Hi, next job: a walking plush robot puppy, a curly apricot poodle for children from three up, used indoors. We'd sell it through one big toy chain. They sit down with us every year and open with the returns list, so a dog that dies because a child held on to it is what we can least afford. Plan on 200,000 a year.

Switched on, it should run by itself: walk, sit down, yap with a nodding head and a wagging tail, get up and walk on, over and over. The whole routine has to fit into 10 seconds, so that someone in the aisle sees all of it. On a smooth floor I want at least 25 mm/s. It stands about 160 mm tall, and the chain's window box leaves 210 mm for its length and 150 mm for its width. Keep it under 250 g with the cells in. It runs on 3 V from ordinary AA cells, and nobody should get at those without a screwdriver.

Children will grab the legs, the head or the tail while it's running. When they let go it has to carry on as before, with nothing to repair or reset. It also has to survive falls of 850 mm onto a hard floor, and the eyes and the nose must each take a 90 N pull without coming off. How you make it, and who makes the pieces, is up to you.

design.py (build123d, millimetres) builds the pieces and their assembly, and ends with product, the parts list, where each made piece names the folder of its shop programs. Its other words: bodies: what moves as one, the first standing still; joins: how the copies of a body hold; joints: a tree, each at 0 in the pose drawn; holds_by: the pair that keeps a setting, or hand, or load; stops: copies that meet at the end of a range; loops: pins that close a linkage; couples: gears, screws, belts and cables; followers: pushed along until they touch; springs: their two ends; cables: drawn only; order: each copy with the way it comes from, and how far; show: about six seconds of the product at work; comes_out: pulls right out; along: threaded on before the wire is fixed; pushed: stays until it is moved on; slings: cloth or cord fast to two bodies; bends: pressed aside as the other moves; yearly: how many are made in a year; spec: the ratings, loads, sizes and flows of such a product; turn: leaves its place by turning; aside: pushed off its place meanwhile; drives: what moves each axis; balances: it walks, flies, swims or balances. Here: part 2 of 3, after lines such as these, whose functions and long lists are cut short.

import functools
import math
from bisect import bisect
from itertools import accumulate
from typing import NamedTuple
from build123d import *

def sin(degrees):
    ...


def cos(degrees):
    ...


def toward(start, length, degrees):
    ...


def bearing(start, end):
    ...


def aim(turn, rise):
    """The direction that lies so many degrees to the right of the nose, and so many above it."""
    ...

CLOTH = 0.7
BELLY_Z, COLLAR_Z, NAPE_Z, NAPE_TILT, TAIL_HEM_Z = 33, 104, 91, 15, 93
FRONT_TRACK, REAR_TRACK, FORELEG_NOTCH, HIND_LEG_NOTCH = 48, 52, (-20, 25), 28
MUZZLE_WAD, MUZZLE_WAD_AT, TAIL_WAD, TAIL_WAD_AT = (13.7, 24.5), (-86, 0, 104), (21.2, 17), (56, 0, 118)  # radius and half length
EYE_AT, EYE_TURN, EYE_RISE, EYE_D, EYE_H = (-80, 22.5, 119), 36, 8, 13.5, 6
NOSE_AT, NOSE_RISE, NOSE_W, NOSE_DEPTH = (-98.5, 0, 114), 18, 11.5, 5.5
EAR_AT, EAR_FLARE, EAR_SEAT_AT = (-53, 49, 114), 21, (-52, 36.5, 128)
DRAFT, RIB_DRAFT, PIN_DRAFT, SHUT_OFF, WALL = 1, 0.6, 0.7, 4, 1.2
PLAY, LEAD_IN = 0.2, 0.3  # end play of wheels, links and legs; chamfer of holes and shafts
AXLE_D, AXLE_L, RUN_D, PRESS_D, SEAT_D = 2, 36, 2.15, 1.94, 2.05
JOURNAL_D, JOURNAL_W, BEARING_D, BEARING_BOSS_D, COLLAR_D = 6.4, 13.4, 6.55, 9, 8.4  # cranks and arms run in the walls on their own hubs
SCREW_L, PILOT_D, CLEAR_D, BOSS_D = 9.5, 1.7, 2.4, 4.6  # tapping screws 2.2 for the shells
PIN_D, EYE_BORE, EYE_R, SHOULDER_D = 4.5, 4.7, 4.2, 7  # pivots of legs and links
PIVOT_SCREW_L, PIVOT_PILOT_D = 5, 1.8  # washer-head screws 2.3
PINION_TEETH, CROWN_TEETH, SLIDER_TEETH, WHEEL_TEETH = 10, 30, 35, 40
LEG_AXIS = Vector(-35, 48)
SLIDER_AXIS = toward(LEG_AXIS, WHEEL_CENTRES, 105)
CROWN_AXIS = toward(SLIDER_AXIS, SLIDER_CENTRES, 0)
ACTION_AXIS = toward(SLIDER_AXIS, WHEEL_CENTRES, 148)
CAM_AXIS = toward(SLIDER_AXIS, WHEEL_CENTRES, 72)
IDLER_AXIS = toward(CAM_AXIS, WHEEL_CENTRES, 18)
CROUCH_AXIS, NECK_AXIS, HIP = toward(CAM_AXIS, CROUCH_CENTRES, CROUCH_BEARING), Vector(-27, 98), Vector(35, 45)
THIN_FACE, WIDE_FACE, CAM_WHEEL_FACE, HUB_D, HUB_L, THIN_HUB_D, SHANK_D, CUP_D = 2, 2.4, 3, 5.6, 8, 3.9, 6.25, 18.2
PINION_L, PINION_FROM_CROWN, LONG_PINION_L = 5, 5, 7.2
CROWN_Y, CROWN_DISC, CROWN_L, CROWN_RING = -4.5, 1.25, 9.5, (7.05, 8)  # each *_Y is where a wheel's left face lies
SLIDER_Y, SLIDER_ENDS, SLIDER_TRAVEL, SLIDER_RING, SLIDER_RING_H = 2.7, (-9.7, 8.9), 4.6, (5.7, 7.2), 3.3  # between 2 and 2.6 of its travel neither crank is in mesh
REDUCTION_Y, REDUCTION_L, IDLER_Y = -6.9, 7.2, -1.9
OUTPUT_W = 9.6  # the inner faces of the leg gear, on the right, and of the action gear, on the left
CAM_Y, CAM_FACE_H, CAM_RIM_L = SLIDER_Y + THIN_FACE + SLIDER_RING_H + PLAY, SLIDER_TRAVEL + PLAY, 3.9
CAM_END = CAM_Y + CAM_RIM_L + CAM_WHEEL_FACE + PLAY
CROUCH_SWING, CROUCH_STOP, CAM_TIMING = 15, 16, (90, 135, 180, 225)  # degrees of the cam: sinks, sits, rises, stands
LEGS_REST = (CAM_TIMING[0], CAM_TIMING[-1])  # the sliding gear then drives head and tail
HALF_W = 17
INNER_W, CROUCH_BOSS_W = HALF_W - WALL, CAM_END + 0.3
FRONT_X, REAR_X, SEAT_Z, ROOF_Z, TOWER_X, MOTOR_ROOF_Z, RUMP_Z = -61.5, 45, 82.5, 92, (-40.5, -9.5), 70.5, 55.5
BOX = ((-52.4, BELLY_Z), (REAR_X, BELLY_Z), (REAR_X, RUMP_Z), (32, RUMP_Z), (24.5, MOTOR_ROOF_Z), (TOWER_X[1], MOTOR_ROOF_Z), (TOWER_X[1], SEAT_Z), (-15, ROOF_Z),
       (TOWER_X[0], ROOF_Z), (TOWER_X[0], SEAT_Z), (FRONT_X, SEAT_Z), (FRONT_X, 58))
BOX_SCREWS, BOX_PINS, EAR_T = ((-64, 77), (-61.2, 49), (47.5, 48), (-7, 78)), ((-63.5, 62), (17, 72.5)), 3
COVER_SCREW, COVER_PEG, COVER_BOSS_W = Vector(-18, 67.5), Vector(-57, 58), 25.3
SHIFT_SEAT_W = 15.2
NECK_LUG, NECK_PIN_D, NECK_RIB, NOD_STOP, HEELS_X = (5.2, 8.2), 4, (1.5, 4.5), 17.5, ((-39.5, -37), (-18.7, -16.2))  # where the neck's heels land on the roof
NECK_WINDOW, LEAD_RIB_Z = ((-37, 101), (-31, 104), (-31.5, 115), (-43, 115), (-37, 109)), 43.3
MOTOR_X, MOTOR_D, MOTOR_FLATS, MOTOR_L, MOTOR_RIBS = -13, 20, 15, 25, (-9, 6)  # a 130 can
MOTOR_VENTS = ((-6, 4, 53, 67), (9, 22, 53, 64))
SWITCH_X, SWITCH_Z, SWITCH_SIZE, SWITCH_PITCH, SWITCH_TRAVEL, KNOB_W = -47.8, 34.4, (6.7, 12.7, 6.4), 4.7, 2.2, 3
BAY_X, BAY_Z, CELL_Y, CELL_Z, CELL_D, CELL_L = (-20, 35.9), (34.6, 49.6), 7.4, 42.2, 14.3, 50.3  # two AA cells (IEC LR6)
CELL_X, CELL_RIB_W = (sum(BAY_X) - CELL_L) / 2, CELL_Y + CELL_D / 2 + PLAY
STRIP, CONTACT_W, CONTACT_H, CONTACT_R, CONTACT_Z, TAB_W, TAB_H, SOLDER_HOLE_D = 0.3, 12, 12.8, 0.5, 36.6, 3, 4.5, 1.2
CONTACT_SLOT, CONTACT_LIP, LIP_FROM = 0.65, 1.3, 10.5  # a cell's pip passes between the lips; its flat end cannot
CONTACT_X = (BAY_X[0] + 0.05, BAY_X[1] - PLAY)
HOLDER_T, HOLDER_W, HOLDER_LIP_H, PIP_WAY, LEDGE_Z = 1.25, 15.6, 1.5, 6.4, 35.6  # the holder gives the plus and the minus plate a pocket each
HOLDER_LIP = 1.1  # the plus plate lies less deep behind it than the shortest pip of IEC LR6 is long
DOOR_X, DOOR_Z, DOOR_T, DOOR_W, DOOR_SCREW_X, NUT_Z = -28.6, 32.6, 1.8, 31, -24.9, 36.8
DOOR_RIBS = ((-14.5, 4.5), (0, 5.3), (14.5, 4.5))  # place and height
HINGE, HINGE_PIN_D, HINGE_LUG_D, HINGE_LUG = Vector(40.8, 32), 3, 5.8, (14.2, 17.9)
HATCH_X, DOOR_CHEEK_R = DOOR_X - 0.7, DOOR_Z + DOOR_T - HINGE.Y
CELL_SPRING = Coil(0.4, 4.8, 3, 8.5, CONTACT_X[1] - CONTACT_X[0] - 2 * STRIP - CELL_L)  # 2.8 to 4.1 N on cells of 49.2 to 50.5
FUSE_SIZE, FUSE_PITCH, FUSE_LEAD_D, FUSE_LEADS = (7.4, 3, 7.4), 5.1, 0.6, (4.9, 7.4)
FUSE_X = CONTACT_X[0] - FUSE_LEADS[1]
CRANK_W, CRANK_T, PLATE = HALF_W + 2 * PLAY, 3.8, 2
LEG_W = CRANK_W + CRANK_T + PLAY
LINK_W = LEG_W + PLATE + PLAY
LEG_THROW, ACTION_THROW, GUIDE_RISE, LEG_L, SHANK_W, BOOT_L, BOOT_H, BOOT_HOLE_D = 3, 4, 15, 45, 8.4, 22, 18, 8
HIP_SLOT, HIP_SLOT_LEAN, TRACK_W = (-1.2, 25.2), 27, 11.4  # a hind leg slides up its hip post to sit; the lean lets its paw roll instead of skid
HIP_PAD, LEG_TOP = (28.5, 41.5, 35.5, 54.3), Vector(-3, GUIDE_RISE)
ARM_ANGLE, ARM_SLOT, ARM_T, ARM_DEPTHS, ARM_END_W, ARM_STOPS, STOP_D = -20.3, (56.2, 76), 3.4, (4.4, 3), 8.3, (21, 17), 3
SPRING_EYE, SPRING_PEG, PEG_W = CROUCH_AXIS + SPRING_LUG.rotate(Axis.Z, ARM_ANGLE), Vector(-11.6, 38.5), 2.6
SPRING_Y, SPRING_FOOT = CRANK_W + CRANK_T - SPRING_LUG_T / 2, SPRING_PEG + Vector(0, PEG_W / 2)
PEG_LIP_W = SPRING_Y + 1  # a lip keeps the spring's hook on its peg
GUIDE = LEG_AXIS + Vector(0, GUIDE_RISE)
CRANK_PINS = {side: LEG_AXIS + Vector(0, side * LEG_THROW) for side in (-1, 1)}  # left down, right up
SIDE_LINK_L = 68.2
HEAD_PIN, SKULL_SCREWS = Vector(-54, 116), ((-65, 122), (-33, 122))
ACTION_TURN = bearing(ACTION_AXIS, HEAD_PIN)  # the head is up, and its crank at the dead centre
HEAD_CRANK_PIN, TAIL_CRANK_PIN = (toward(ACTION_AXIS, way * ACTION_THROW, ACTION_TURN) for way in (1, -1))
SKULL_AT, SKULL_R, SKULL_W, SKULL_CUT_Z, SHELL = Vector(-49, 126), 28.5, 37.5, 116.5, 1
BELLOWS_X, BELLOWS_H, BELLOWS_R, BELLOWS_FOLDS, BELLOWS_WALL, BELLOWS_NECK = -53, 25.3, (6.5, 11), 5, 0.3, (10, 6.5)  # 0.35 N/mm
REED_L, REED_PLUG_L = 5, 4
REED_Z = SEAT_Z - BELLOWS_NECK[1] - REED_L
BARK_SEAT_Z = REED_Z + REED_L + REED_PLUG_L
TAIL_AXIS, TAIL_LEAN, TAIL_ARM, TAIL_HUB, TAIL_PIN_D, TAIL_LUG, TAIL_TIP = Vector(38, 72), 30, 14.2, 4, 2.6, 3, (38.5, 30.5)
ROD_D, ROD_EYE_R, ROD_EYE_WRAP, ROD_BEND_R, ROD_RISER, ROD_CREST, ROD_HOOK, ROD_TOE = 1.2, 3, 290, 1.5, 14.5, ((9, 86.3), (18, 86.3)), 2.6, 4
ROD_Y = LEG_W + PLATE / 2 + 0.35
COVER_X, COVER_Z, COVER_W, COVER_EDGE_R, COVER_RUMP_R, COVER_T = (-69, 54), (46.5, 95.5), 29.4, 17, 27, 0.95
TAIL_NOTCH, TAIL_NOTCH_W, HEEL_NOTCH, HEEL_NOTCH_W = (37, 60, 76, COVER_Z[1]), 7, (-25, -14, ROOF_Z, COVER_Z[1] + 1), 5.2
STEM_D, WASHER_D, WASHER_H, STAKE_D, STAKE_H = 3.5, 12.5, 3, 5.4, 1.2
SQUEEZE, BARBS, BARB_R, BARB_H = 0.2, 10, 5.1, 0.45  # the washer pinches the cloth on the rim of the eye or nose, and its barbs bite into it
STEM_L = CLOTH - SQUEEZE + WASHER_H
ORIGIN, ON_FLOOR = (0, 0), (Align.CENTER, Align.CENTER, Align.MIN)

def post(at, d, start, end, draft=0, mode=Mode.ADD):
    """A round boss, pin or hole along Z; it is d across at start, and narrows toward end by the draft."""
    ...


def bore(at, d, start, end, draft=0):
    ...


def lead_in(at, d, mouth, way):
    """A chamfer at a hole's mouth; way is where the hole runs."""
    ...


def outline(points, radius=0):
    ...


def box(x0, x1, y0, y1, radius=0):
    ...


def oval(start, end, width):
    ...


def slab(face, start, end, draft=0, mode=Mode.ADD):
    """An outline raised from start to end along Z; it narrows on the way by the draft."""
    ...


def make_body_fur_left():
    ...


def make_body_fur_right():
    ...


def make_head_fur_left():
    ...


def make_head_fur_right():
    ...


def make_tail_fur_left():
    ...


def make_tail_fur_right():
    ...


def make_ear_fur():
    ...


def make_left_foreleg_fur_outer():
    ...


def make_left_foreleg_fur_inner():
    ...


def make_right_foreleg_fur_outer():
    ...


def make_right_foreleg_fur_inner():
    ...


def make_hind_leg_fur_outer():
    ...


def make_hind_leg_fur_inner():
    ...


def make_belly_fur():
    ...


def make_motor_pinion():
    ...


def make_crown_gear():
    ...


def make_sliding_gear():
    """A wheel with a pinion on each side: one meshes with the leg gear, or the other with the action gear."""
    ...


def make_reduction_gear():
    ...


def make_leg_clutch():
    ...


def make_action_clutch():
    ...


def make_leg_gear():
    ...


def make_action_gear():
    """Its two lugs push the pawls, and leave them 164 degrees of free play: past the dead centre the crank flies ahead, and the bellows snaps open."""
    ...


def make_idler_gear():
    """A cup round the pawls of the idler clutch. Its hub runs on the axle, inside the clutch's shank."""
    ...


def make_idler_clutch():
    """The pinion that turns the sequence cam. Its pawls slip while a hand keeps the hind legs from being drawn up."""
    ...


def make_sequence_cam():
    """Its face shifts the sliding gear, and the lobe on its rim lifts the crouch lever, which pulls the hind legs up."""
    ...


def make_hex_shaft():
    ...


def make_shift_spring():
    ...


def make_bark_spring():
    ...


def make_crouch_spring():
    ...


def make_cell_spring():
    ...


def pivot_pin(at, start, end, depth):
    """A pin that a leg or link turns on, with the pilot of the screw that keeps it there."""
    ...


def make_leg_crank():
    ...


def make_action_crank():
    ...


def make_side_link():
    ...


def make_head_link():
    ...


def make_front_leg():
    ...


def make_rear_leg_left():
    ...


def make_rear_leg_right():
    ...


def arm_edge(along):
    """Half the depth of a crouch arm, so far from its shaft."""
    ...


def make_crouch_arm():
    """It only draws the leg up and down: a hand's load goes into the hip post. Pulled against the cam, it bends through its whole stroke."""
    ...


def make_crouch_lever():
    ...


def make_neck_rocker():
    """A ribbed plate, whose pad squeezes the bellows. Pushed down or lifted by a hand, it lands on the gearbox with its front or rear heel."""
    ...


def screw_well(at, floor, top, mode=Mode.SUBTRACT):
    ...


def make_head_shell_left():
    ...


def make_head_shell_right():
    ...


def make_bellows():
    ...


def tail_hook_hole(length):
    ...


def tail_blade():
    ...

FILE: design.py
def make_tail_rocker():
    """It turns about its own Y. The blade carries the tail, and bends away under a hand; the arm takes the rod."""
    with BuildPart() as rocker:
        add(tail_blade())
        Cylinder(2.2, 2 * TAIL_HUB, rotation=(90, 0, 0))
        with BuildPart() as pin:
            Cylinder(TAIL_PIN_D / 2, 2 * (TAIL_HUB + TAIL_LUG), rotation=(90, 0, 0))
            chamfer(pin.edges().filter_by(GeomType.CIRCLE), LEAD_IN)
        with BuildPart() as arm:
            slab(box(-3.2, 3.2, -1.3, 1.3), 0, TAIL_ARM + 2.5, RIB_DRAFT)
            chamfer(arm.faces().sort_by(Axis.Z)[-1].edges().filter_by(Axis.Y), 1.6)
        add(tail_hook_hole(2 * PLATE), mode=Mode.SUBTRACT)
    return rocker.part


def spot(flat, y):
    return Vector(flat[0], y, flat[1]) if isinstance(flat, tuple) else Vector(flat.X, y, flat.Y)


TAIL_WAY = Vector(-sin(TAIL_LEAN), 0, cos(TAIL_LEAN))
TAIL_HOOK = spot(TAIL_AXIS, -TAIL_ARM)


def rod_corners():
    """From the eye on the crank pin: up over the front leg, back and in over the crouch arm, and in a Z through the rocker. The toe is bent after threading."""
    start = spot(TAIL_CRANK_PIN - Vector(ROD_EYE_R, 0), -ROD_Y)
    top = start + Vector(0, 0, ROD_RISER)
    over, under = (TAIL_HOOK + TAIL_WAY * (way * ROD_HOOK) for way in (1, -1))
    reach = spot(toward(ORIGIN, ROD_TOE, TAIL_LEAN), 0)
    return [start, top, spot(ROD_CREST[0], -ROD_Y), spot(ROD_CREST[1], -TAIL_ARM), over - reach * 1.5, over, under, under + reach]


def rod_path():
    corners = rod_corners()
    with BuildLine() as path:
        ThreePointArc(*(spot(toward(TAIL_CRANK_PIN, ROD_EYE_R, 180 + ROD_EYE_WRAP * share), corners[0].Y) for share in (1, 0.5, 0)))
        reached = corners[0]
        for before, corner, after in zip(corners, corners[1:], corners[2:]):
            coming, going = (corner - before).normalized(), (after - corner).normalized()
            back = ROD_BEND_R * math.tan(math.radians(coming.get_angle(going)) / 2)
            Line(reached, corner - coming * back)
            TangentArc(corner - coming * back, reached := corner + going * back, tangent=coming)
        Line(reached, corners[-1])
    return path.edges()


def wire_along(path):
    first = path[0]
    with BuildPart() as rod:
        with BuildSketch(Plane(first @ 0, z_dir=first % 0)):
            Circle(ROD_D / 2)
        sweep(path=Wire(path))
    return rod.part


def make_tail_rod():
    return wire_along(rod_path())


# ---------------------------------------------------------------- Gearbox, covers and battery bay
SHAFT_BOSSES = ((LEG_AXIS, JOURNAL_W), (ACTION_AXIS, JOURNAL_W), (CROUCH_AXIS, CROUCH_BOSS_W))  # and how far from the middle they begin
# The bosses of each fixed axle: their diameter, and how far from the middle they begin, on the left and on the right.
AXLE_BOSSES = ((CROWN_AXIS, BOSS_D, PLAY / 2 - CROWN_Y, CROWN_Y + CROWN_L + PLAY),
               (SLIDER_AXIS, THIN_HUB_D, SHIFT_SEAT_W, SLIDER_Y + SLIDER_ENDS[1]),
               (CAM_AXIS, BOSS_D, PLAY / 2 - REDUCTION_Y, CAM_END + PLAY / 2),
               (IDLER_AXIS, THIN_HUB_D, PLAY / 2 - IDLER_Y, CAM_END + PLAY))
TAIL_FRAME = Pos(TAIL_AXIS) * Rot(0, 0, TAIL_LEAN)


def rib(face, start=0):
    slab(face, start, HALF_W - WALL / 2, -RIB_DRAFT)


def notch(face, depth):
    slab(face, 0, depth, DRAFT, Mode.SUBTRACT)


def upright_hole(x, d, low, high):
    """A hole on the split line, half of it in each shell."""
    with Locations(Plane((x, low, 0), z_dir=(0, 1, 0))):
        Cylinder(d / 2, high - low, align=ON_FLOOR, mode=Mode.SUBTRACT)


def neck_lug():
    with BuildSketch() as lug:
        with Locations(NECK_AXIS):
            Circle(EYE_R)
        add(box(NECK_AXIS.X - EYE_R, NECK_AXIS.X + EYE_R, ROOF_Z - WALL, NECK_AXIS.Y))
    return lug.face()


def tail_bearing():
    reach = TAIL_HUB + TAIL_LUG + PLAY
    return TAIL_FRAME * Solid.make_cylinder((TAIL_PIN_D + PLAY) / 2, 2 * reach, Plane((0, -reach, 0), z_dir=(0, 1, 0)))


def gearbox_outline():
    return outline(BOX, 2)


def screw_ear(at):
    """A lug that stands out from the nearest wall."""
    return oval(outline(BOX).outer_wire().closest_points(Vector(at))[0], at, BOSS_D + 1.2)


def battery_bay():
    (front, rear), (ledge, roof) = BAY_X, BAY_Z
    rib(box(front - HOLDER_T - PLAY - 1, REAR_X - WALL / 2, roof, roof + 1))
    back, slot, lip = (rear - along for along in (-0.5, CONTACT_SLOT, CONTACT_LIP))
    rib(box(rear, rear + 1, ledge, roof + 0.5))  # the rear wall, with lips that hold the bridge contact
    rib(box(lip, back, LEDGE_Z, CONTACT_Z + 1), LIP_FROM)
    rib(box(lip, back, roof - 1.2, roof + 0.5), LIP_FROM)
    slab(box(slot, rear, CONTACT_Z - 0.1, roof), LIP_FROM - 1, INNER_W, mode=Mode.SUBTRACT)
    loft([Pos(0, 0, z) * box(slot - flare, rear, CONTACT_Z - 0.1, roof) for z, flare in ((LIP_FROM, LEAD_IN), (LIP_FROM + 1, 0))], mode=Mode.SUBTRACT)
    rib(box(lip + 0.1, back, LEDGE_Z + 0.5, roof + 0.5), CELL_Y + CONTACT_W / 2 + 0.1)
    face, shelf = front - HOLDER_T - PLAY, LEDGE_Z - 0.06  # the contact holder stands on a ledge, between stops
    rib(outline(((face - 1, ledge + 0.1), (front + HOLDER_LIP, ledge + 0.1), (front + HOLDER_LIP, shelf), (face, shelf), (face, roof + 0.5), (face - 1, roof + 0.5))), LIP_FROM)
    rib(box(face - 1, face, roof - 1, roof + 0.5))
    for x in (front + HOLDER_LIP + 0.6, CELL_X + 10, CELL_X + CELL_L - 10):  # these also keep the cells side by side
        rib(box(x - 0.5, x + 0.5, CELL_Z - 2.5, roof + 0.5), CELL_RIB_W)
    notch(box(front - PLAY, front + 1, roof - 0.5, roof + 1.5), CELL_Y + TAB_W / 2 + PLAY)
    rib(outline(((HATCH_X - 1, BELLY_Z + 0.5), (HATCH_X, BELLY_Z + 0.5), (HATCH_X, NUT_Z - 1.1), (face, NUT_Z - 1.1), (face, NUT_Z + 2.7), (DOOR_X + 0.6, NUT_Z + 2.7), (HATCH_X - 1, NUT_Z))))
    slab(box(DOOR_SCREW_X - 2.05, DOOR_SCREW_X + 2.05, NUT_Z, NUT_Z + 1.7), 0, 2.4, mode=Mode.SUBTRACT)
    upright_hole(DOOR_SCREW_X, CLEAR_D, ledge, NUT_Z + 3.5)
    post(HINGE, HINGE_LUG_D, *HINGE_LUG, RIB_DRAFT)
    bore(HINGE, HINGE_PIN_D + 0.25, *HINGE_LUG)


def motor_cradle():
    floor, axis_z, roof = BAY_Z[1] + 0.5, CROWN_AXIS.Y, MOTOR_ROOF_Z - WALL / 2
    rib(box(MOTOR_X - 1.15, MOTOR_X - 0.15, floor, axis_z + 6))
    for x in MOTOR_RIBS:
        rib(box(x, x + 1, floor, roof))
    rib(box(MOTOR_X + MOTOR_L + 0.15, MOTOR_X + MOTOR_L + 1.15, axis_z + 5.6, roof))
    with BuildSketch(Plane.YZ.offset(MOTOR_X), mode=Mode.PRIVATE) as can:
        with Locations((axis_z, 0)):
            Circle(MOTOR_D / 2 + 0.05)
            Trapezoid(MOTOR_FLATS + 0.3, MOTOR_D / 2 + 1, 90 - DRAFT, align=(Align.CENTER, Align.MIN), mode=Mode.INTERSECT)
    extrude(can.sketch, MOTOR_L, dir=(1, 0, 0), mode=Mode.SUBTRACT)
    with Locations((MOTOR_X, axis_z, 0)):
        Cylinder(3.05, 4, rotation=(0, 90, 0), mode=Mode.SUBTRACT)
    for vent in MOTOR_VENTS:
        slab(box(*vent, 2), INNER_W - PLAY, HALF_W, mode=Mode.SUBTRACT)
    notch(box(MOTOR_X - 2, MOTOR_RIBS[1] + 2, BAY_Z[1] + 1.1, axis_z - MOTOR_FLATS / 2 + 0.1), 4.5)  # the way of the leads


def switch_pocket():
    (front, rear), floor, top = (SWITCH_X + way * (SWITCH_SIZE[0] / 2 + 0.1) for way in (-1, 1)), BELLY_Z + 0.6, SWITCH_Z + SWITCH_SIZE[2] + 0.1
    rib(outline(((rear, floor), (rear + 1, floor), (rear + 1, top + 0.3), (rear + 0.3, top + 1), (rear - 1, top + 1), (rear - 1, top), (rear, top))))
    rib(outline(((front - 3.6, top + 1), (front - 3.3, top), (front - 1, top), (front - 1, top - 1.2), (front, top - 1.2), (front, top), (front + 1, top), (front + 1, top + 1))))
    rib(box(SWITCH_X - 0.5, SWITCH_X + 0.5, floor, top - 3), SWITCH_SIZE[1] / 2 + 0.1)
    half = KNOB_W / 2 + 0.3
    notch(box(SWITCH_X - half, SWITCH_X + half, BELLY_Z - 1, SWITCH_Z + 0.2), half + SWITCH_TRAVEL / 2)


def hip_and_stops():
    """The pad that a hind leg slides on, and the pins that end its crouch arm's swing."""
    pad = box(*HIP_PAD, 4)
    slab(pad, HALF_W - WALL / 2, LEG_W - PLAY, RIB_DRAFT)
    slab(Face(pad.outer_wire().offset_2d(-WALL)), HALF_W, LEG_W, -RIB_DRAFT, Mode.SUBTRACT)
    for along, way, crouched in zip(ARM_STOPS, (-1, 1), (0, CROUCH_STOP)):
        at = Vector(along, way * (arm_edge(along) + STOP_D / 2)).rotate(Axis.Z, ARM_ANGLE + crouched)
        post(CROUCH_AXIS + at, STOP_D, CRANK_W + CRANK_T - PLAY, HALF_W - WALL / 2, -RIB_DRAFT)


def peg_window():
    """The steel that forms the underside of the spring peg's lip comes through the wall here."""
    x, z = SPRING_PEG.X, SPRING_PEG.Y - PEG_W / 2
    return box(x - PEG_W / 2, x + PEG_W / 2, z - WALL, z)


def spring_peg():
    x, z, half, lip = SPRING_PEG.X, SPRING_PEG.Y, PEG_W / 2, PEG_LIP_W
    slab(box(x - half, x + half, z - half, z + half), HALF_W - WALL / 2, lip + WALL, RIB_DRAFT)
    slab(box(x - half + PLAY, x + half - PLAY, z - half - 1, z), lip, lip + WALL)
    slab(peg_window(), lip, INNER_W, -SHUT_OFF, Mode.SUBTRACT)


def tail_bracket():
    reach = TAIL_HUB + PLAY + TAIL_LUG
    foot = (TAIL_FRAME * Pos(3.2, -reach)).position
    back = [(TAIL_FRAME * Pos(p)).position for p in ((3.2, -reach + 1), (-4.4, -reach + 1), (-4.4, reach - 1), (-8.5, reach - 1), (-13, 5))]
    with BuildPart(mode=Mode.PRIVATE) as bracket:
        slab(outline([foot, *back, (30, RUMP_Z - 1), (foot.X, RUMP_Z - 1)]), 0, WALL)
        for way in (-1, 1):
            slab(TAIL_FRAME * box(-8.5, 3.2, way * (reach - TAIL_LUG), way * reach), 0, TAIL_LUG)
        add(tail_bearing(), mode=Mode.SUBTRACT)
    return bracket.part


def gearbox_half(side):
    bracket = tail_bracket()
    with BuildPart() as half:
        slab(gearbox_outline(), 0, HALF_W, DRAFT)
        add(bracket)
        for at in (*BOX_SCREWS, *BOX_PINS):
            slab(screw_ear(at), 0, EAR_T if side < 0 or at in BOX_PINS else SCREW_L - EAR_T + 0.5, DRAFT)
        slab(Face(gearbox_outline().outer_wire().offset_2d(-WALL)), 0, INNER_W, DRAFT, Mode.SUBTRACT)
        notch(box(HATCH_X, REAR_X - WALL, BELLY_Z - 2, BELLY_Z + 2), INNER_W)
        battery_bay()
        motor_cradle()
        switch_pocket()
        hip_and_stops()
        if side > 0:
            spring_peg()
            rib(box(BELLOWS_X - 4, BELLOWS_X - 3, REED_Z - 3.5, REED_Z - PLAY / 2))  # keeps the reed in the bellows' neck
        else:
            rib(box(LEG_AXIS.X - 3, LEG_AXIS.X + 3, LEAD_RIB_Z, LEAD_RIB_Z + 1))  # keeps the leads off the shaft
        for axis, start in SHAFT_BOSSES:
            post(axis, BEARING_BOSS_D, start, HALF_W + PLAY, -RIB_DRAFT)
            bore(axis, BEARING_D, start, HALF_W + PLAY)
            lead_in(axis, BEARING_D, HALF_W + PLAY, -1)
        for at in (GUIDE, HIP):
            post(at, SHOULDER_D - 0.6, HALF_W, LEG_W - PLAY, DRAFT)
            pivot_pin(at, LEG_W - PLAY, LINK_W, PIVOT_SCREW_L + 1)
        for axis, d, *starts in AXLE_BOSSES:
            start = starts[side > 0]
            post(axis, d, start, INNER_W, -RIB_DRAFT)
            post(axis, BOSS_D - 0.4, HALF_W, AXLE_L / 2 + PLAY + WALL)
            bore(axis, SEAT_D, AXLE_L / 2 + PLAY, start, -PIN_DRAFT)
            lead_in(axis, SEAT_D, start, 1)
        post(COVER_SCREW, BOSS_D, COVER_BOSS_W, HALF_W, -DRAFT)
        bore(COVER_SCREW, PILOT_D + 0.1, COVER_BOSS_W, INNER_W, PIN_DRAFT)
        post(COVER_PEG, BOSS_D + 0.6, HALF_W, HALF_W + 3)
        bore(COVER_PEG, 3, HALF_W, HALF_W + 3)
        for at in BOX_SCREWS:
            bore(at, CLEAR_D if side < 0 else PILOT_D + 0.1, 0, SCREW_L, PIN_DRAFT * (side > 0))
        for at in BOX_PINS:
            if side < 0:
                post(at, 2, 0, -2)
                post(at, 2, -2, -2.4, 35)
            else:
                bore(at, 2.1, 0, EAR_T)
        slab(neck_lug(), *NECK_LUG)
        for x in (NECK_AXIS.X - 3.2, NECK_AXIS.X + 3.2):  # gussets
            loft([Pos(0, 0, z) * box(x - t / 2, x + t / 2, ROOF_Z - WALL / 2, top) for z, t, top in ((NECK_LUG[1], WALL, NECK_AXIS.Y - 2), (INNER_W, 1, ROOF_Z))])
        slab(box(NECK_AXIS.X - EYE_R - 0.1, NECK_AXIS.X + EYE_R + 0.1, ROOF_Z - 2, ROOF_Z + 1), NECK_LUG[0], 0, -SHUT_OFF, Mode.SUBTRACT)
        bore(NECK_AXIS, NECK_PIN_D + PLAY, *NECK_LUG)
        upright_hole(BELLOWS_X, BELLOWS_NECK[0], SEAT_Z - 2, SEAT_Z + 1)
        upright_hole(BELLOWS_X, BELLOWS_NECK[0] + 1.2, SEAT_Z - 0.5, SEAT_Z + 1)
        for z in (66, 69, 72):  # the bark leaves by these slots
            notch(box(FRONT_X - 0.1, FRONT_X + 2, z, z + 1.5), 7)
        if side > 0:
            mirror(about=Plane.XY, mode=Mode.REPLACE)
    return half.part


def make_gearbox_left():
    return gearbox_half(-1)


def make_gearbox_right():
    return gearbox_half(1)


def cover_outline(inset=0):
    (front, rear), (low, top) = COVER_X, COVER_Z
    with BuildSketch() as side:
        Polygon((front + 22, low - 25), (rear, low - 25), (rear, top), (front, top), (front, low + 14), align=None)
        fillet(side.vertices().group_by(Axis.X)[-1], COVER_RUMP_R)
        fillet([v for v in side.vertices() if v.X < front + 23], COVER_EDGE_R + 1.5)
        if inset:
            offset(amount=-inset)
    return side.face()


def cover_body(inset=0):
    with BuildPart() as body:
        slab(cover_outline(inset), 0, COVER_W - inset, DRAFT)
        fillet(body.faces().sort_by(Axis.Z)[-1].edges(), COVER_EDGE_R - inset)
    return body.part


def cover(side):
    """It keeps the fur off the cranks and links; it is open for the legs, the neck and the tail."""
    low, top = COVER_Z
    with BuildPart() as shell:
        add(cover_body())
        add(cover_body(COVER_T), mode=Mode.SUBTRACT)
        post(COVER_SCREW, BOSS_D + 2 * SHELL, COVER_BOSS_W, COVER_W - COVER_T / 2, -RIB_DRAFT)
        screw_well(COVER_SCREW, COVER_BOSS_W + WALL, COVER_W)
        bore(COVER_SCREW, CLEAR_D, COVER_BOSS_W, COVER_W)
        with BuildPart() as peg:
            post(COVER_PEG, 2.8, HALF_W + 0.5, COVER_W, -RIB_DRAFT)
            add(cover_body(COVER_T / 2), mode=Mode.INTERSECT)
        for opening in (((-80, 0), (70, 0), (70, 65), (43, 65), (33, low), (-48, low), (-57, 54), (-80, 54)), ((-80, 80), (-32, 80), (-18, top + 5), (-80, top + 5))):
            slab(outline(opening), 0, COVER_W + 1, DRAFT, Mode.SUBTRACT)
        notch(box(*TAIL_NOTCH), TAIL_NOTCH_W)
        notch(box(*HEEL_NOTCH), HEEL_NOTCH_W)
        if side > 0:
            mirror(about=Plane.XY, mode=Mode.REPLACE)
    return shell.part


def make_cover_left():
    return cover(-1)


def make_cover_right():
    return cover(1)


def make_battery_door():
    """Its hinge lies on Y, just below the belly, so that it swings right back; the outside faces down."""
    under, length, screw = DOOR_Z - HINGE.Y, HINGE.X - DOOR_X, (DOOR_SCREW_X - HINGE.X, 0)
    cheek, tip, clear = HINGE_LUG[0] - PLAY, HINGE_LUG[1] - PLAY, -HINGE_LUG_D / 2 - LEAD_IN
    edge = ((-length, DOOR_W / 2), (clear, DOOR_W / 2), (clear, cheek), (DOOR_CHEEK_R, cheek))
    with BuildPart() as door:
        slab(outline((*edge, *((x, -y) for x, y in reversed(edge)))), under, under + DOOR_T)
        for y, height in DOOR_RIBS:  # they carry the cells in a fall
            slab(box(CELL_X - HINGE.X - 1, CELL_X + CELL_L - HINGE.X + 1, y - WALL / 2, y + WALL / 2), under + DOOR_T, under + DOOR_T + height, RIB_DRAFT)
        for side in (-1, 1):
            with Locations((0, side * (cheek - 1), 0)):
                Cylinder(DOOR_CHEEK_R, 2, rotation=(90, 0, 0))
                Box(2 * DOOR_CHEEK_R, 2, under, align=ON_FLOOR)
            with BuildPart() as pin:
                with Locations((0, side * (cheek - 1 + tip) / 2, 0)):
                    Cylinder(HINGE_PIN_D / 2, tip - cheek + 1, rotation=(90, 0, 0))
                chamfer(pin.edges().filter_by(GeomType.CIRCLE), LEAD_IN)
        post(screw, 5, under + DOOR_T, NUT_Z - 1.15 - HINGE.Y)
        bore(screw, CLEAR_D, under + DOOR_T, NUT_Z - HINGE.Y)
        bore(screw, 2, under, under + DOOR_T)  # M2: once through it, the waisted screw stays in the door
    return door.part


def make_contact_holder():
    """The two plates drop into it from above, with a wall between them. A lip holds each by its foot, and the bay's roof by its tab."""
    floor, top, half = CONTACT_Z - LEDGE_Z, BAY_Z[1] - LEDGE_Z - PLAY, CONTACT_W / 2 + 0.1
    with BuildPart() as holder:
        slab(box(-HOLDER_T, HOLDER_LIP, -HOLDER_W, HOLDER_W, 2 * LEAD_IN), 0, top, RIB_DRAFT)
        for y in (-CELL_Y, CELL_Y):
            slab(box(0, 2 * HOLDER_LIP, y - half, y + half), floor, top, -RIB_DRAFT, Mode.SUBTRACT)
            slab(box(STRIP + 0.1, HOLDER_LIP, y - half - PLAY, y + half + PLAY), floor, floor + HOLDER_LIP_H)
            slab(box(0, 2 * HOLDER_LIP, y - PIP_WAY / 2, y + PIP_WAY / 2), 0, floor + HOLDER_LIP_H, mode=Mode.SUBTRACT)
    return holder.part


def contact(cells, tab):
    with BuildPart() as plate:
        with BuildSketch() as blank:
            Rectangle(cells[-1] - cells[0] + CONTACT_W, CONTACT_H, align=(Align.CENTER, Align.MIN))
            if tab:
                Rectangle(TAB_W, CONTACT_H + TAB_H, align=(Align.CENTER, Align.MIN))
            fillet(blank.vertices(), CONTACT_R)
            if tab:
                with Locations((0, CONTACT_H + TAB_H - TAB_W / 2)):
                    Circle(SOLDER_HOLE_D / 2, mode=Mode.SUBTRACT)
        extrude(amount=STRIP)
    return plate.part


def make_single_contact():
    return contact((0,), True)


def make_bridge_contact():
    return contact((-CELL_Y, CELL_Y), False)


# ---------------------------------------------------------------- Face
def on_stem(width, depth):
    """A glossy dome, cored from behind. Its stem passes through fur and washer, and is staked hot: the head shears at 330 N."""
    radius = (width ** 2 / 4 + depth ** 2) / (2 * depth)
    with Locations((0, 0, depth - radius)):
        Sphere(radius)
    split(bisect_by=Plane.XY)
    bore(ORIGIN, width - 4.6, 0, depth - 2.6, 12)
    post(ORIGIN, STEM_D, depth - 2, -STEM_L)
    post(ORIGIN, STAKE_D, -STEM_L, -STEM_L - STAKE_H)


def make_eye():
    with BuildPart() as eye:
        on_stem(EYE_D, EYE_H)
    return eye.part


def make_nose():
    with BuildPart() as nose:
        on_stem(NOSE_W, NOSE_DEPTH)
        with BuildSketch(Plane.XZ):  # the cleft
            Polygon((0, NOSE_DEPTH - 0.7), (0.7, NOSE_DEPTH + 0.2), (-0.7, NOSE_DEPTH + 0.2), align=None)
        extrude(amount=NOSE_W, both=True, mode=Mode.SUBTRACT)
        for side in (-1, 1):  # nostrils
            with Locations((side * 2.6, -0.6, NOSE_DEPTH + 0.2)):
                Sphere(1.5, mode=Mode.SUBTRACT)
    return nose.part

def make_locking_washer():
    with BuildPart() as washer:
        post(ORIGIN, WASHER_D, 0, WALL)
        post(ORIGIN, STEM_D + 2.4, WALL, WASHER_H)
        for k in range(BARBS):
            post(toward(ORIGIN, BARB_R, 360 * k / BARBS), 1.2, 0, -BARB_H, 35)
        bore(ORIGIN, STEM_D + 0.1, 0, WASHER_H)
        lead_in(ORIGIN, STEM_D + 0.1, 0, 1)
    return washer.part


# ---------------------------------------------------------------- Bought parts
def cross_recess(top, width):
    with Locations((0, 0, top)):
        Box(width, 0.55, 2, mode=Mode.SUBTRACT)
        Box(0.55, width, 2, mode=Mode.SUBTRACT)


def tapping_screw(d, length, washer=0):
    with BuildPart() as screw:
        post(ORIGIN, 4.2, 0, 1)
        post(ORIGIN, 4.2, 1, 1.8, 40)
        if washer:
            post(ORIGIN, washer, 0, 0.6)
        post(ORIGIN, d, 0, 1.2 - length)
        post(ORIGIN, d, 1.2 - length, -length, 30)
        cross_recess(1.8, 2.2)
    return screw.part


def make_shell_screw():
    return tapping_screw(2.2, SCREW_L)


def make_pivot_screw():
    return tapping_screw(2.3, PIVOT_SCREW_L, 6.8)


def make_door_screw():
    with BuildPart() as screw:
        post(ORIGIN, 4, 0, 0.8)
        post(ORIGIN, 4, 0.8, 1.6, 40)
        post(ORIGIN, 1.5, 0, DOOR_Z - NUT_Z)
        post(ORIGIN, 2, DOOR_Z - NUT_Z, -6)
        cross_recess(1.6, 2.1)
    return screw.part


def make_door_nut():
    with BuildPart() as nut:
        with BuildSketch():
            RegularPolygon(2, 6, major_radius=False, rotation=30)
            Circle(1, mode=Mode.SUBTRACT)
        extrude(amount=1.6)
    return nut.part


def make_axle():
    with BuildPart() as axle:
        post(ORIGIN, AXLE_D, 0, AXLE_L)
        chamfer(axle.edges().filter_by(GeomType.CIRCLE), 0.2)
    return axle.part


TAG_Y, TAG_DROP, TAG_L = 7, 2.5, 4


def make_motor():
    with BuildPart() as can:
        with BuildSketch():
            Circle(MOTOR_D / 2)
            Rectangle(MOTOR_D, MOTOR_FLATS, mode=Mode.INTERSECT)
        extrude(amount=-MOTOR_L)
        post(ORIGIN, 6, 0, 1.6)
        post(ORIGIN, 10, -MOTOR_L, -MOTOR_L - 2)
        bore(ORIGIN, AXLE_D + 0.04, 2, -MOTOR_L - 2)
        for side in (-1, 1):
            slab(box(side * TAG_Y, side * (TAG_Y + STRIP), -TAG_DROP - 1, -TAG_DROP + 1), -MOTOR_L, -MOTOR_L - TAG_L)
    return can.part


def make_motor_shaft():
    with BuildPart() as shaft:
        post(ORIGIN, AXLE_D, -MOTOR_L - 3, 9.5)
    return shaft.part


def make_capacitor():
    with BuildPart() as capacitor:
        post(ORIGIN, 4.4, -2, 0)
        fillet(capacitor.edges().filter_by(GeomType.CIRCLE), 0.8)
        with Locations((0, 0, -0.6)):
            Box(2 * TAG_Y, 0.5, 0.5)
    return capacitor.part


def make_fuse():
    with BuildPart() as fuse:
        Box(*FUSE_SIZE)
        fillet(fuse.edges(), 1)
        for side, length in zip((-1, 1), FUSE_LEADS):
            with Locations((0, 0, side * FUSE_PITCH / 2)):
                Cylinder(FUSE_LEAD_D / 2, length, rotation=(0, 90, 0), align=ON_FLOOR)
        with Locations((FUSE_LEADS[1] - FUSE_LEAD_D / 2, 0, FUSE_PITCH / 2 - FUSE_LEAD_D / 2)):  # this lead is bent up, to lie on the contact's tab
            Cylinder(FUSE_LEAD_D / 2, 3, align=ON_FLOOR)
    return fuse.part


def make_switch():
    with BuildPart() as switch:
        Box(*SWITCH_SIZE, align=ON_FLOOR)
        Box(KNOB_W + 0.1, KNOB_W + SWITCH_TRAVEL, 2, align=ON_FLOOR, mode=Mode.SUBTRACT)
        with Locations((0, 0, SWITCH_SIZE[2])), GridLocations(0, SWITCH_PITCH, 1, 3):
            Box(0.8, 1.2, 3, align=ON_FLOOR)
    return switch.part


def make_switch_knob():
    with BuildPart() as knob:
        slab(box(-KNOB_W / 2, KNOB_W / 2, -KNOB_W / 2, KNOB_W / 2), -3.5, 1.95)
    return knob.part


def make_cell():
    with BuildPart() as cell:
        post(ORIGIN, CELL_D, 0, CELL_L - 1.2)
        chamfer(cell.edges().filter_by(GeomType.CIRCLE), 0.4)
        post(ORIGIN, 5.1, CELL_L - 1.2, CELL_L)
    return cell.part


def make_reed():
    with BuildPart() as reed:
        post(ORIGIN, BELLOWS_NECK[0] - 2 * BELLOWS_WALL + 0.3, 0, REED_PLUG_L)
        post(ORIGIN, BELLOWS_NECK[0], -REED_L, 0)
        bore(ORIGIN, 2.6, -REED_L, REED_PLUG_L)
    return reed.part


def wad(half_sizes):
    with BuildPart(mode=Mode.PRIVATE) as fibre:
        with BuildSketch():
            Ellipse(*half_sizes)
            split(bisect_by=Plane.YZ)
        revolve(axis=Axis.Y)
    return fibre.part


def make_muzzle_filling():
    return wad(MUZZLE_WAD)


def make_tail_filling():
    with BuildPart() as fibre:
        add(Pos(TAIL_WAD_AT) * Rot(90, 0, 0) * wad(TAIL_WAD))
        add(Plane.XZ * TAIL_FRAME * tail_blade(), mode=Mode.SUBTRACT)
    return fibre.part


# ---------------------------------------------------------------- Places
SIDES = {-1: "left", 1: "right"}
UPRIGHT = Location(Plane.XZ)  # for pieces that are drawn as seen from the left


def on_shaft(axis, y, way, turn=0):
    """A place on an axis across the body: Z points to the left or right, and X stands at that angle."""
    return Location(Plane(spot(axis, y), x_dir=(cos(turn), 0, sin(turn)), z_dir=(0, way, 0)))


def along_body(x, y, z, way):
    """A place whose Z points to the tail or the nose, with Y up."""
    return Location(Plane((x, y, z), x_dir=(0, way, 0), z_dir=(way, 0, 0)))


def meshed(pinion_turn, pinion_axis, teeth, axis):
    """The angle of a wheel whose gaps take that pinion's teeth."""
    line = bearing(pinion_axis, axis)
    return line + 180 + ((line - pinion_turn) * PINION_TEETH - 180) / teeth


def along_to(start, way, point, distance):
    """How far a line runs from its start until it lies at that distance from the point."""
    past = (start - point).dot(way)
    return math.sqrt(past ** 2 + distance ** 2 - (start - point).length ** 2) - past


def rear_swing(side):
    """How far a hind leg is turned from upright, with its top pin in the crouch arm and its slot on the hip post."""
    way = toward(ORIGIN, 1, HIP_SLOT_LEAN - 90)
    on_post = -LEG_TOP + way * along_to(-LEG_TOP, way, Vector(ORIGIN), (HIP - REAR_PINS[side]).length)
    return bearing(REAR_PINS[side], HIP) - bearing(Vector(ORIGIN), on_post)


SLIDER_TURN = meshed(0, CROWN_AXIS, SLIDER_TEETH, SLIDER_AXIS)
LEG_GEAR_TURN, ACTION_GEAR_TURN, FIRST_TURN = (meshed(SLIDER_TURN, SLIDER_AXIS, WHEEL_TEETH, axis) for axis in (LEG_AXIS, ACTION_AXIS, CAM_AXIS))
SECOND_TURN = meshed(FIRST_TURN, CAM_AXIS, WHEEL_TEETH, IDLER_AXIS)
CAM_GEAR_TURN = meshed(SECOND_TURN, IDLER_AXIS, WHEEL_TEETH, CAM_AXIS)
ARM_WAY = toward(ORIGIN, 1, ARM_ANGLE)
REAR_PINS = {side: CROUCH_AXIS + ARM_WAY * along_to(CROUCH_AXIS, ARM_WAY, CRANK_PINS[side], SIDE_LINK_L) for side in SIDES}
REAR_HIPS = {side: REAR_PINS[side] - LEG_TOP.rotate(Axis.Z, rear_swing(side)) for side in SIDES}
ACTION_PINS = {-1: TAIL_CRANK_PIN, 1: HEAD_CRANK_PIN}
LEG_TURN = bearing(LEG_AXIS, CRANK_PINS[1])
MOTOR_Z, LEG_Y = CROWN_AXIS.Y, LEG_W + PLATE / 2
MOTOR_PLACE, TAG_X = along_body(MOTOR_X, 0, MOTOR_Z, -1), MOTOR_X + MOTOR_L + TAG_L
SPRING_WAY = spot(SPRING_EYE - SPRING_FOOT, 0).normalized()
MINUS_PLACES = [along_body(x + side * STRIP, side * CELL_Y, CELL_Z, side) for side, x in zip(SIDES, reversed(CONTACT_X))]  # left at the rear, right at the front
TAB_Z = CONTACT_Z + CONTACT_H + TAB_H - TAB_W / 2
FUSE_Z = TAB_Z - 1.2 - FUSE_PITCH / 2
FORELEG_PLACES = {side: Pos(LEG_AXIS.X, side * FRONT_TRACK / 2, CRANK_PINS[side].Y - LEG_L) for side in SIDES}
HIND_LEG_PLACES = {side: Pos(spot(REAR_HIPS[side], side * REAR_TRACK / 2)) * Rot(0, -rear_swing(side), 0) * Pos(0, 0, -LEG_L) for side in SIDES}
EAR_PLACES = {side: Pos(EAR_AT[0], side * EAR_AT[1], EAR_AT[2]) * Rot(side * EAR_FLARE, 0, 0) for side in SIDES}
FACE_PLACES = [*(Location(Plane((EYE_AT[0], side * EYE_AT[1], EYE_AT[2]), z_dir=aim(side * EYE_TURN, EYE_RISE))) for side in SIDES),
               Location(Plane(NOSE_AT, x_dir=(0, -1, 0), z_dir=aim(0, NOSE_RISE)))]
# Pivot screws: the pin, how far out its end lies, and the body that carries it.
PIVOTS = [*((pin, side * out, body) for side, name in SIDES.items() for pin, out, body in (
    (GUIDE, LINK_W, "trunk"), (CRANK_PINS[side], LINK_W + PLATE + PLAY, "leg crank"), (HIP, LINK_W, "trunk"),
    (REAR_PINS[side], LINK_W + PLATE + PLAY, f"{name} rear leg"), (ACTION_PINS[side], LINK_W, "action crank"))), (HEAD_PIN, LINK_W, "head")]
SHELL_SCREWS = [*((at, -EAR_T) for at in BOX_SCREWS), *((COVER_SCREW, side * (COVER_BOSS_W + WALL)) for side in SIDES),
                *((at, -PLATE / 2 - WALL) for at in SKULL_SCREWS)]

if __name__ == "__main__":
    shaft, axle = make_hex_shaft(), make_axle()
    leg_crank, action_crank, crouch_arm, side_link = make_leg_crank(), make_action_crank(), make_crouch_arm(), make_side_link()
    front_leg, single_contact, cell_spring, cell = make_front_leg(), make_single_contact(), make_cell_spring(), make_cell()
    shell_screw, pivot_screw, eye, washer = make_shell_screw(), make_pivot_screw(), make_eye(), make_locking_washer()
    ear_fur, hind_outer, hind_inner = make_ear_fur(), make_hind_leg_fur_outer(), make_hind_leg_fur_inner()
    assembly = Compound(children=[
        UPRIGHT * make_gearbox_right(),  # Gearbox right-1
        UPRIGHT * make_gearbox_left(),  # Gearbox left-1
        UPRIGHT * make_cover_right(),  # Cover right-1
        UPRIGHT * make_cover_left(),  # Cover left-1
        *[on_shaft(at, y, math.copysign(1, y)) * shell_screw for at, y in SHELL_SCREWS],  # Shell screw
        Pos(spot(HINGE, 0)) * make_battery_door(),  # Battery door-1
        Pos(DOOR_SCREW_X, 0, DOOR_Z) * Rot(180, 0, 0) * make_door_screw(),  # Door screw-1
        Pos(DOOR_SCREW_X, 0, NUT_Z) * make_door_nut(),  # Door nut-1
        Pos(BAY_X[0], 0, LEDGE_Z) * make_contact_holder(),  # Contact holder-1
        *[along_body(CONTACT_X[0], side * CELL_Y, CONTACT_Z, 1) * single_contact for side in SIDES],  # Single contact
        along_body(CONTACT_X[1], 0, CONTACT_Z, -1) * make_bridge_contact(),  # Bridge contact-1
        *[place * cell_spring for place in MINUS_PLACES],  # Cell spring
        *[place * Pos(0, 0, CELL_SPRING.fitted) * cell for place in MINUS_PLACES],  # Cell
        Pos(FUSE_X, -CELL_Y, FUSE_Z) * make_fuse(),  # Fuse-1
        Pos(SWITCH_X, 0, SWITCH_Z) * make_switch(),  # Switch-1
        Pos(SWITCH_X, SWITCH_TRAVEL / 2, SWITCH_Z) * make_switch_knob(),  # Switch knob-1
        MOTOR_PLACE * make_motor(),  # Motor-1
        MOTOR_PLACE * make_motor_shaft(),  # Motor shaft-1
        along_body(TAG_X - 0.9, 0, MOTOR_Z - TAG_DROP, -1) * make_capacitor(),  # Capacitor-1
        along_body(CROWN_AXIS.X + PINION_FROM_CROWN + PINION_L, 0, MOTOR_Z, -1) * make_motor_pinion(),  # Motor pinion-1
        *[on_shaft(axis, -AXLE_L / 2, 1) * axle for axis, *_ in AXLE_BOSSES],  # Axle
        *[on_shaft(axis, 0, 1, turn) * shaft for (axis, _), turn in zip(SHAFT_BOSSES, (LEG_TURN, ACTION_TURN, ARM_ANGLE))],  # Hex shaft
        on_shaft(CROWN_AXIS, CROWN_Y, 1) * make_crown_gear(),  # Crown gear-1
        on_shaft(SLIDER_AXIS, SLIDER_Y, 1, SLIDER_TURN) * make_sliding_gear(),  # Sliding gear-1
        on_shaft(SLIDER_AXIS, -SHIFT_SEAT_W, 1) * make_shift_spring(),  # Shift spring-1
        on_shaft(LEG_AXIS, OUTPUT_W, 1, LEG_TURN) * make_leg_gear(),  # Leg gear-1
        on_shaft(LEG_AXIS, OUTPUT_W, 1, LEG_TURN) * make_leg_clutch(),  # Leg clutch-1
        on_shaft(ACTION_AXIS, -OUTPUT_W, -1, ACTION_TURN) * make_action_gear(),  # Action gear-1
        on_shaft(ACTION_AXIS, -OUTPUT_W, -1, ACTION_TURN) * make_action_clutch(),  # Action clutch-1
        on_shaft(CAM_AXIS, REDUCTION_Y, 1, FIRST_TURN) * make_reduction_gear(),  # Reduction gear-1
        on_shaft(IDLER_AXIS, IDLER_Y, 1, SECOND_TURN) * make_idler_gear(),  # Idler gear-1
        on_shaft(IDLER_AXIS, IDLER_Y + WALL, 1, SECOND_TURN) * make_idler_clutch(),  # Idler clutch-1
        on_shaft(CAM_AXIS, CAM_Y, -1) * make_sequence_cam(),  # Sequence cam-1
        on_shaft(CROUCH_AXIS, 0, -1, ARM_ANGLE) * make_crouch_lever(),  # Crouch lever-1
        Location(Plane(spot(SPRING_FOOT, SPRING_Y), z_dir=SPRING_WAY)) * make_crouch_spring(),  # Crouch spring-1
        *[on_shaft(CROUCH_AXIS, side * CRANK_W, side, ARM_ANGLE) * crouch_arm for side in SIDES],  # Crouch arm
        *[on_shaft(LEG_AXIS, side * CRANK_W, side, bearing(LEG_AXIS, CRANK_PINS[side])) * leg_crank for side in SIDES],  # Leg crank
        *[on_shaft(ACTION_AXIS, side * CRANK_W, side, bearing(ACTION_AXIS, ACTION_PINS[side])) * action_crank for side in SIDES],  # Action crank
        *[on_shaft(CRANK_PINS[side], side * LEG_Y, side, 180 * (side > 0)) * front_leg for side in SIDES],  # Front leg
        on_shaft(REAR_HIPS[-1], -LEG_Y, -1, rear_swing(-1)) * make_rear_leg_left(),  # Rear leg left-1
        on_shaft(REAR_HIPS[1], LEG_Y, -1, rear_swing(1)) * make_rear_leg_right(),  # Rear leg right-1
        *[on_shaft(CRANK_PINS[side], side * LINK_W, side, bearing(CRANK_PINS[side], REAR_PINS[side])) * side_link for side in SIDES],  # Side link
        *[on_shaft(pin, y, math.copysign(1, y)) * pivot_screw for pin, y, _ in PIVOTS],  # Pivot screw
        on_shaft(HEAD_CRANK_PIN, LEG_W, 1, bearing(HEAD_CRANK_PIN, HEAD_PIN)) * make_head_link(),  # Head link-1
        UPRIGHT * make_neck_rocker(),  # Neck rocker-1
        on_shaft(SKULL_AT, 0, -1) * make_head_shell_left(),  # Head shell left-1
        on_shaft(SKULL_AT, 0, -1) * make_head_shell_right(),  # Head shell right-1
        Pos(BELLOWS_X, 0, SEAT_Z) * make_bellows(),  # Bellows-1
        Pos(BELLOWS_X, 0, SEAT_Z - BELLOWS_NECK[1]) * make_reed(),  # Reed-1
        Pos(BELLOWS_X, 0, BARK_SEAT_Z) * make_bark_spring(),  # Bark spring-1
        UPRIGHT * TAIL_FRAME * make_tail_rocker(),  # Tail rocker-1
        make_tail_rod(),  # Tail rod-1
        *[place * Pos(0, 0, CLOTH / 2) * eye for place in FACE_PLACES[:2]],  # Eye
        FACE_PLACES[2] * Pos(0, 0, CLOTH / 2) * make_nose(),  # Nose-1
        *[place * Pos(0, 0, SQUEEZE - CLOTH / 2) * Rot(180, 0, 0) * washer for place in FACE_PLACES],  # Locking washer
        Pos(MUZZLE_WAD_AT) * make_muzzle_filling(),  # Muzzle filling-1
        make_tail_filling(),  # Tail filling-1
        make_body_fur_left(),  # Body fur left-1
        make_body_fur_right(),  # Body fur right-1
        Pos(0, 0, BELLY_Z - CLOTH) * make_belly_fur(),  # Belly fur-1
        make_head_fur_left(),  # Head fur left-1
        make_head_fur_right(),  # Head fur right-1
        *[EAR_PLACES[side] * Rot(0, 0, turn) * ear_fur for side in SIDES for turn in (0, 180)],  # Ear fur
        make_tail_fur_left(),  # Tail fur left-1
        make_tail_fur_right(),  # Tail fur right-1
        FORELEG_PLACES[-1] * make_left_foreleg_fur_outer(),  # Left foreleg fur outer-1
        FORELEG_PLACES[-1] * make_left_foreleg_fur_inner(),  # Left foreleg fur inner-1
        FORELEG_PLACES[1] * make_right_foreleg_fur_outer(),  # Right foreleg fur outer-1
        FORELEG_PLACES[1] * make_right_foreleg_fur_inner(),  # Right foreleg fur inner-1
        *[HIND_LEG_PLACES[side] * Rot(0, 0, 90 - 90 * side) * hind_outer for side in SIDES],  # Hind leg fur outer
        *[HIND_LEG_PLACES[side] * Rot(0, 0, 90 + 90 * side) * hind_inner for side in SIDES],  # Hind leg fur inner
    ])


# ---------------------------------------------------------------- The product
def made(material, finish, *names, **words):
    return {name: {"folder": name.lower().replace(" ", "_"), "material": material, "finish": finish, **words} for name in names}


def bought(name, material, finish, grams, **words):
    return {"bought": name, "material": material, "finish": finish, "grams": grams, **words}


def thread(d, pitch, start, end):
    return [{"male": True, "d": d, "pitch": pitch, "from": [0, 0, start], "to": [0, 0, end]}]


def copies(name, *numbers):
    return [f"{name}-{number}" for number in numbers]


def pivot_screws(body):
    return [f"Pivot screw-{number}" for number, (*_, carrier) in enumerate(PIVOTS, 1) if carrier == body]


def xyz(flat, y=0):
    return list(spot(flat, y))


def hinge(name, on, axis, y=0, moves=None, **words):
    """A hinge across the body; it counts anticlockwise as seen from the left."""
    return {"name": name, "type": "hinge", "on": on, "moves": moves or name, "at": xyz(axis, y), "axis": LEFT, **words}


def put(way, travel, *names):
    return {"put": list(names), "from": way, "travel": travel}


def group(name, *steps):
    return {"group": name, "steps": [{"put": [steps[0]]} if isinstance(steps[0], str) else steps[0], *steps[1:]]}


def lead(colour, *points):
    """A lead of 26 AWG through these points."""
    ways = [(Vector(after) - Vector(before)).normalized() for before, after in zip((points[0], *points), (*points[1:], points[-1]))]
    return {"d": 1, "finish": f"{colour} plastic", "through": [["trunk", list(point), list(way)] for point, way in zip(points, ways)]}


LEFT, RIGHT, UP, DOWN, FORE, AFT = [0, -1, 0], [0, 1, 0], [0, 0, 1], [0, 0, -1], [-1, 0, 0], [1, 0, 0]
OUT = {-1: LEFT, 1: RIGHT}
NUMBER = {-1: 1, 1: 2}  # of the left and the right copy
FUR, WHITE, BLACK, CREAM = "#e0913f fabric", "white plastic", "black plastic", "#e9dfc4 plastic"
MOTOR_RPM = 4800
MOTOR, SWITCH = f"brushed DC motor 130, 3 V 0.3 A, {MOTOR_RPM} rpm", "slide switch SS12D10, 2 A"
STEP_DOWN = PINION_TEETH / WHEEL_TEETH
STRIDES = STEP_DOWN ** -2  # turns of a crank, and of the motor, for one turn of the cam
MOTOR_TURNS = STRIDES * CROWN_TEETH * SLIDER_TEETH * WHEEL_TEETH / PINION_TEETH ** 3
BARK = ((190, 185), (225, 360), (360, 360))  # the action gear's turn and its crank's: the head is drawn down, flies up in 50 ms, and waits
BARKS = round(STRIDES * (LEGS_REST[1] - LEGS_REST[0]) / 360)
MOMENTS = [(0, 0), (LEGS_REST[0], 0), *((LEGS_REST[0] + (360 * k + gear) / STRIDES, 360 * k + crank) for k in range(BARKS) for gear, crank in BARK), (270, 360 * BARKS)]
DOOR_SCREW_OUT, DOOR_OPEN = 16 * 360, 183
DOOR_HOLE = [[DOOR_SCREW_X - HINGE.X, 0, DOOR_Z - HINGE.Y + depth] for depth in (0, DOOR_T)]
LEG_FURS = {side: {"front": [f"{name.title()} foreleg fur {half}-1" for half in ("outer", "inner")],
                   "rear": [f"Hind leg fur {half}-{NUMBER[side]}" for half in ("outer", "inner")]} for side, name in SIDES.items()}
BONES = {side: {"front": f"Front leg-{NUMBER[side]}", "rear": f"Rear leg {name}-1"} for side, name in SIDES.items()}
# The seams that close the coat: a skin, the cloth of the trunk that it is sewn to, and what moves it
SEAMS = [seam for side, name in SIDES.items() for seam in (
    *((f"{part.title()} fur {name}-1", f"Body fur {name}-1", part) for part in ("head", "tail")),
    *((cloth, coat, f"{name} {end} leg") for end, panels in LEG_FURS[side].items() for cloth, coat in zip(panels, (f"Body fur {name}-1", "Belly fur-1"))))]
SHAFT_HUBS = (("Leg clutch", "Leg crank"), ("Action clutch", "Action crank"), ("Crouch lever", "Crouch arm"))  # on each shaft: inside, and at both ends
SWITCH_PIN_Z, LEAD_Z, TAG_Z = SWITCH_Z + SWITCH_SIZE[2] + 2.7, BAY_Z[1] + 2.1, MOTOR_Z - TAG_DROP

product = {
    "name": "Walking plush robot puppy",
    "yearly": 200000,
    "pieces": {
        **made("fabric", FUR, "Body fur left"),
        **made("ABS", CREAM, "Gearbox left", "Gearbox right"),
        **made("PP", CREAM, "Contact holder"),
        **made("ABS", CREAM, "Battery door", threads=[{"male": False, "d": 2, "pitch": 0.4, "from": DOOR_HOLE[0], "to": DOOR_HOLE[1]}]),
        **made("acetal (POM)", WHITE, "Motor pinion", "Sliding gear", "Idler gear", "Idler clutch", "Leg clutch", "Action clutch", "Crouch lever"),
        **made("fabric", FUR, "Body fur right"),
        **made("PA6", WHITE, "Crown gear", "Reduction gear", "Leg gear", "Action gear", "Sequence cam", "Locking washer"),
        **made("acetal (POM)", WHITE, "Leg crank", "Action crank", "Crouch arm", "Side link", "Head link"),
        **made("fabric", FUR, "Head fur left"),
        **made("PP", BLACK, "Cover left", "Cover right"),
        **made("ABS", BLACK, "Head shell left", "Head shell right", "Front leg", "Rear leg left", "Rear leg right"),
        **made("ABS", "gloss black plastic", "Eye", "Nose", set=True),
        **made("ABS", WHITE, "Neck rocker"),
        **made("PP", WHITE, "Tail rocker"),
        **made("fabric", FUR, "Head fur right"),
        **made("LDPE", WHITE, "Bellows", flexible=True),
        **made("steel C45", "nickel steel", "Hex shaft"),
        **made("stainless steel 304", "stainless steel", "Tail rod", set=True),
        **made("spring steel", "steel", "Shift spring", "Bark spring", "Crouch spring"),
        **made("spring steel", "nickel steel", "Cell spring"),
        **made("steel DC01", "nickel steel", "Single contact", "Bridge contact"),
        **made("fabric", FUR, "Belly fur", "Ear fur", "Tail fur left", "Tail fur right", "Hind leg fur outer", "Hind leg fur inner",
               "Left foreleg fur outer", "Left foreleg fur inner", "Right foreleg fur outer", "Right foreleg fur inner"),
        "Motor": bought(MOTOR, "steel", "zinc steel", 16),
        "Motor shaft": bought(MOTOR, "steel", "steel", 1),
        "Capacitor": bought("ceramic disc capacitor 100 nF 50 V", "ceramic", "#b8742a plastic", 0.1),
        "Fuse": bought("resettable PTC fuse, radial, 60 V, 0.3 A hold, 0.6 A trip", "resin", "#d9b23a plastic", 0.3),
        "Switch": bought(SWITCH, "steel", "nickel steel", 1.1),
        "Switch knob": bought(SWITCH, "PA6", BLACK, 0.1),
        "Cell": {"bought": "CELL AA", "grams": 23},
        "Reed": bought("two-way squeaker reed in a plug, 10 x 9", "PP", WHITE, 0.4),
        "Axle": {"bought": f"ISO2338 {AXLE_D}x{AXLE_L}"},
        "Shell screw": {"bought": f"TAPPING 2.2x{SCREW_L}"},
        "Pivot screw": bought(f"washer-head tapping screw 2.3 x {PIVOT_SCREW_L}", "steel", "nickel steel", 0.35, threads=thread(2.3, -0.8, 0, -PIVOT_SCREW_L)),
        "Door screw": bought("captive pan-head screw M2 x 6", "steel", "nickel steel", 0.2, threads=thread(2, 0.4, DOOR_Z - NUT_Z, -6)),
        "Door nut": {"bought": "ISO4032 M2"},
        "Muzzle filling": bought("polyester fibre filling, 1 g", "foam", "white fabric", 1),
        "Tail filling": bought("polyester fibre filling, 1.5 g", "foam", "white fabric", 1.5),
    },
    "bodies": {
        "trunk": ["Gearbox right-1"],
        "motor": ["Motor shaft-1", "Motor pinion-1"],
        "crown": ["Crown gear-1"],
        "sliding gear": ["Sliding gear-1"],
        "reduction": ["Reduction gear-1"],
        "sequence cam": ["Sequence cam-1"],
        "idler": ["Idler gear-1", "Idler clutch-1"],
        "leg crank": ["Hex shaft-1", "Leg gear-1", "Leg clutch-1", *copies("Leg crank", 1, 2), *pivot_screws("leg crank")],
        "action gear": ["Action gear-1"],
        "action crank": ["Hex shaft-2", "Action clutch-1", *copies("Action crank", 1, 2), *pivot_screws("action crank")],
        "crouch": ["Hex shaft-3", "Crouch lever-1", *copies("Crouch arm", 1, 2)],
        **{f"{name} front leg": [f"Front leg-{NUMBER[side]}", *LEG_FURS[side]["front"]] for side, name in SIDES.items()},
        **{f"{name} side link": [f"Side link-{NUMBER[side]}"] for side, name in SIDES.items()},
        **{f"{name} rear leg": [f"Rear leg {name}-1", *LEG_FURS[side]["rear"], *pivot_screws(f"{name} rear leg")] for side, name in SIDES.items()},
        "head link": ["Head link-1"],
        "head": ["Neck rocker-1", "Head shell left-1", "Head shell right-1", *copies("Shell screw", 7, 8), *pivot_screws("head"), "Head fur left-1", "Head fur right-1",
                 *copies("Ear fur", 1, 2, 3, 4), *copies("Eye", 1, 2), "Nose-1", *copies("Locking washer", 1, 2, 3), "Muzzle filling-1"],
        "tail rod": ["Tail rod-1"],
        "tail": ["Tail rocker-1", "Tail filling-1", "Tail fur left-1", "Tail fur right-1"],
        "door": ["Battery door-1"],
        "door screw": ["Door screw-1"],
        "switch": ["Switch knob-1"],
    },
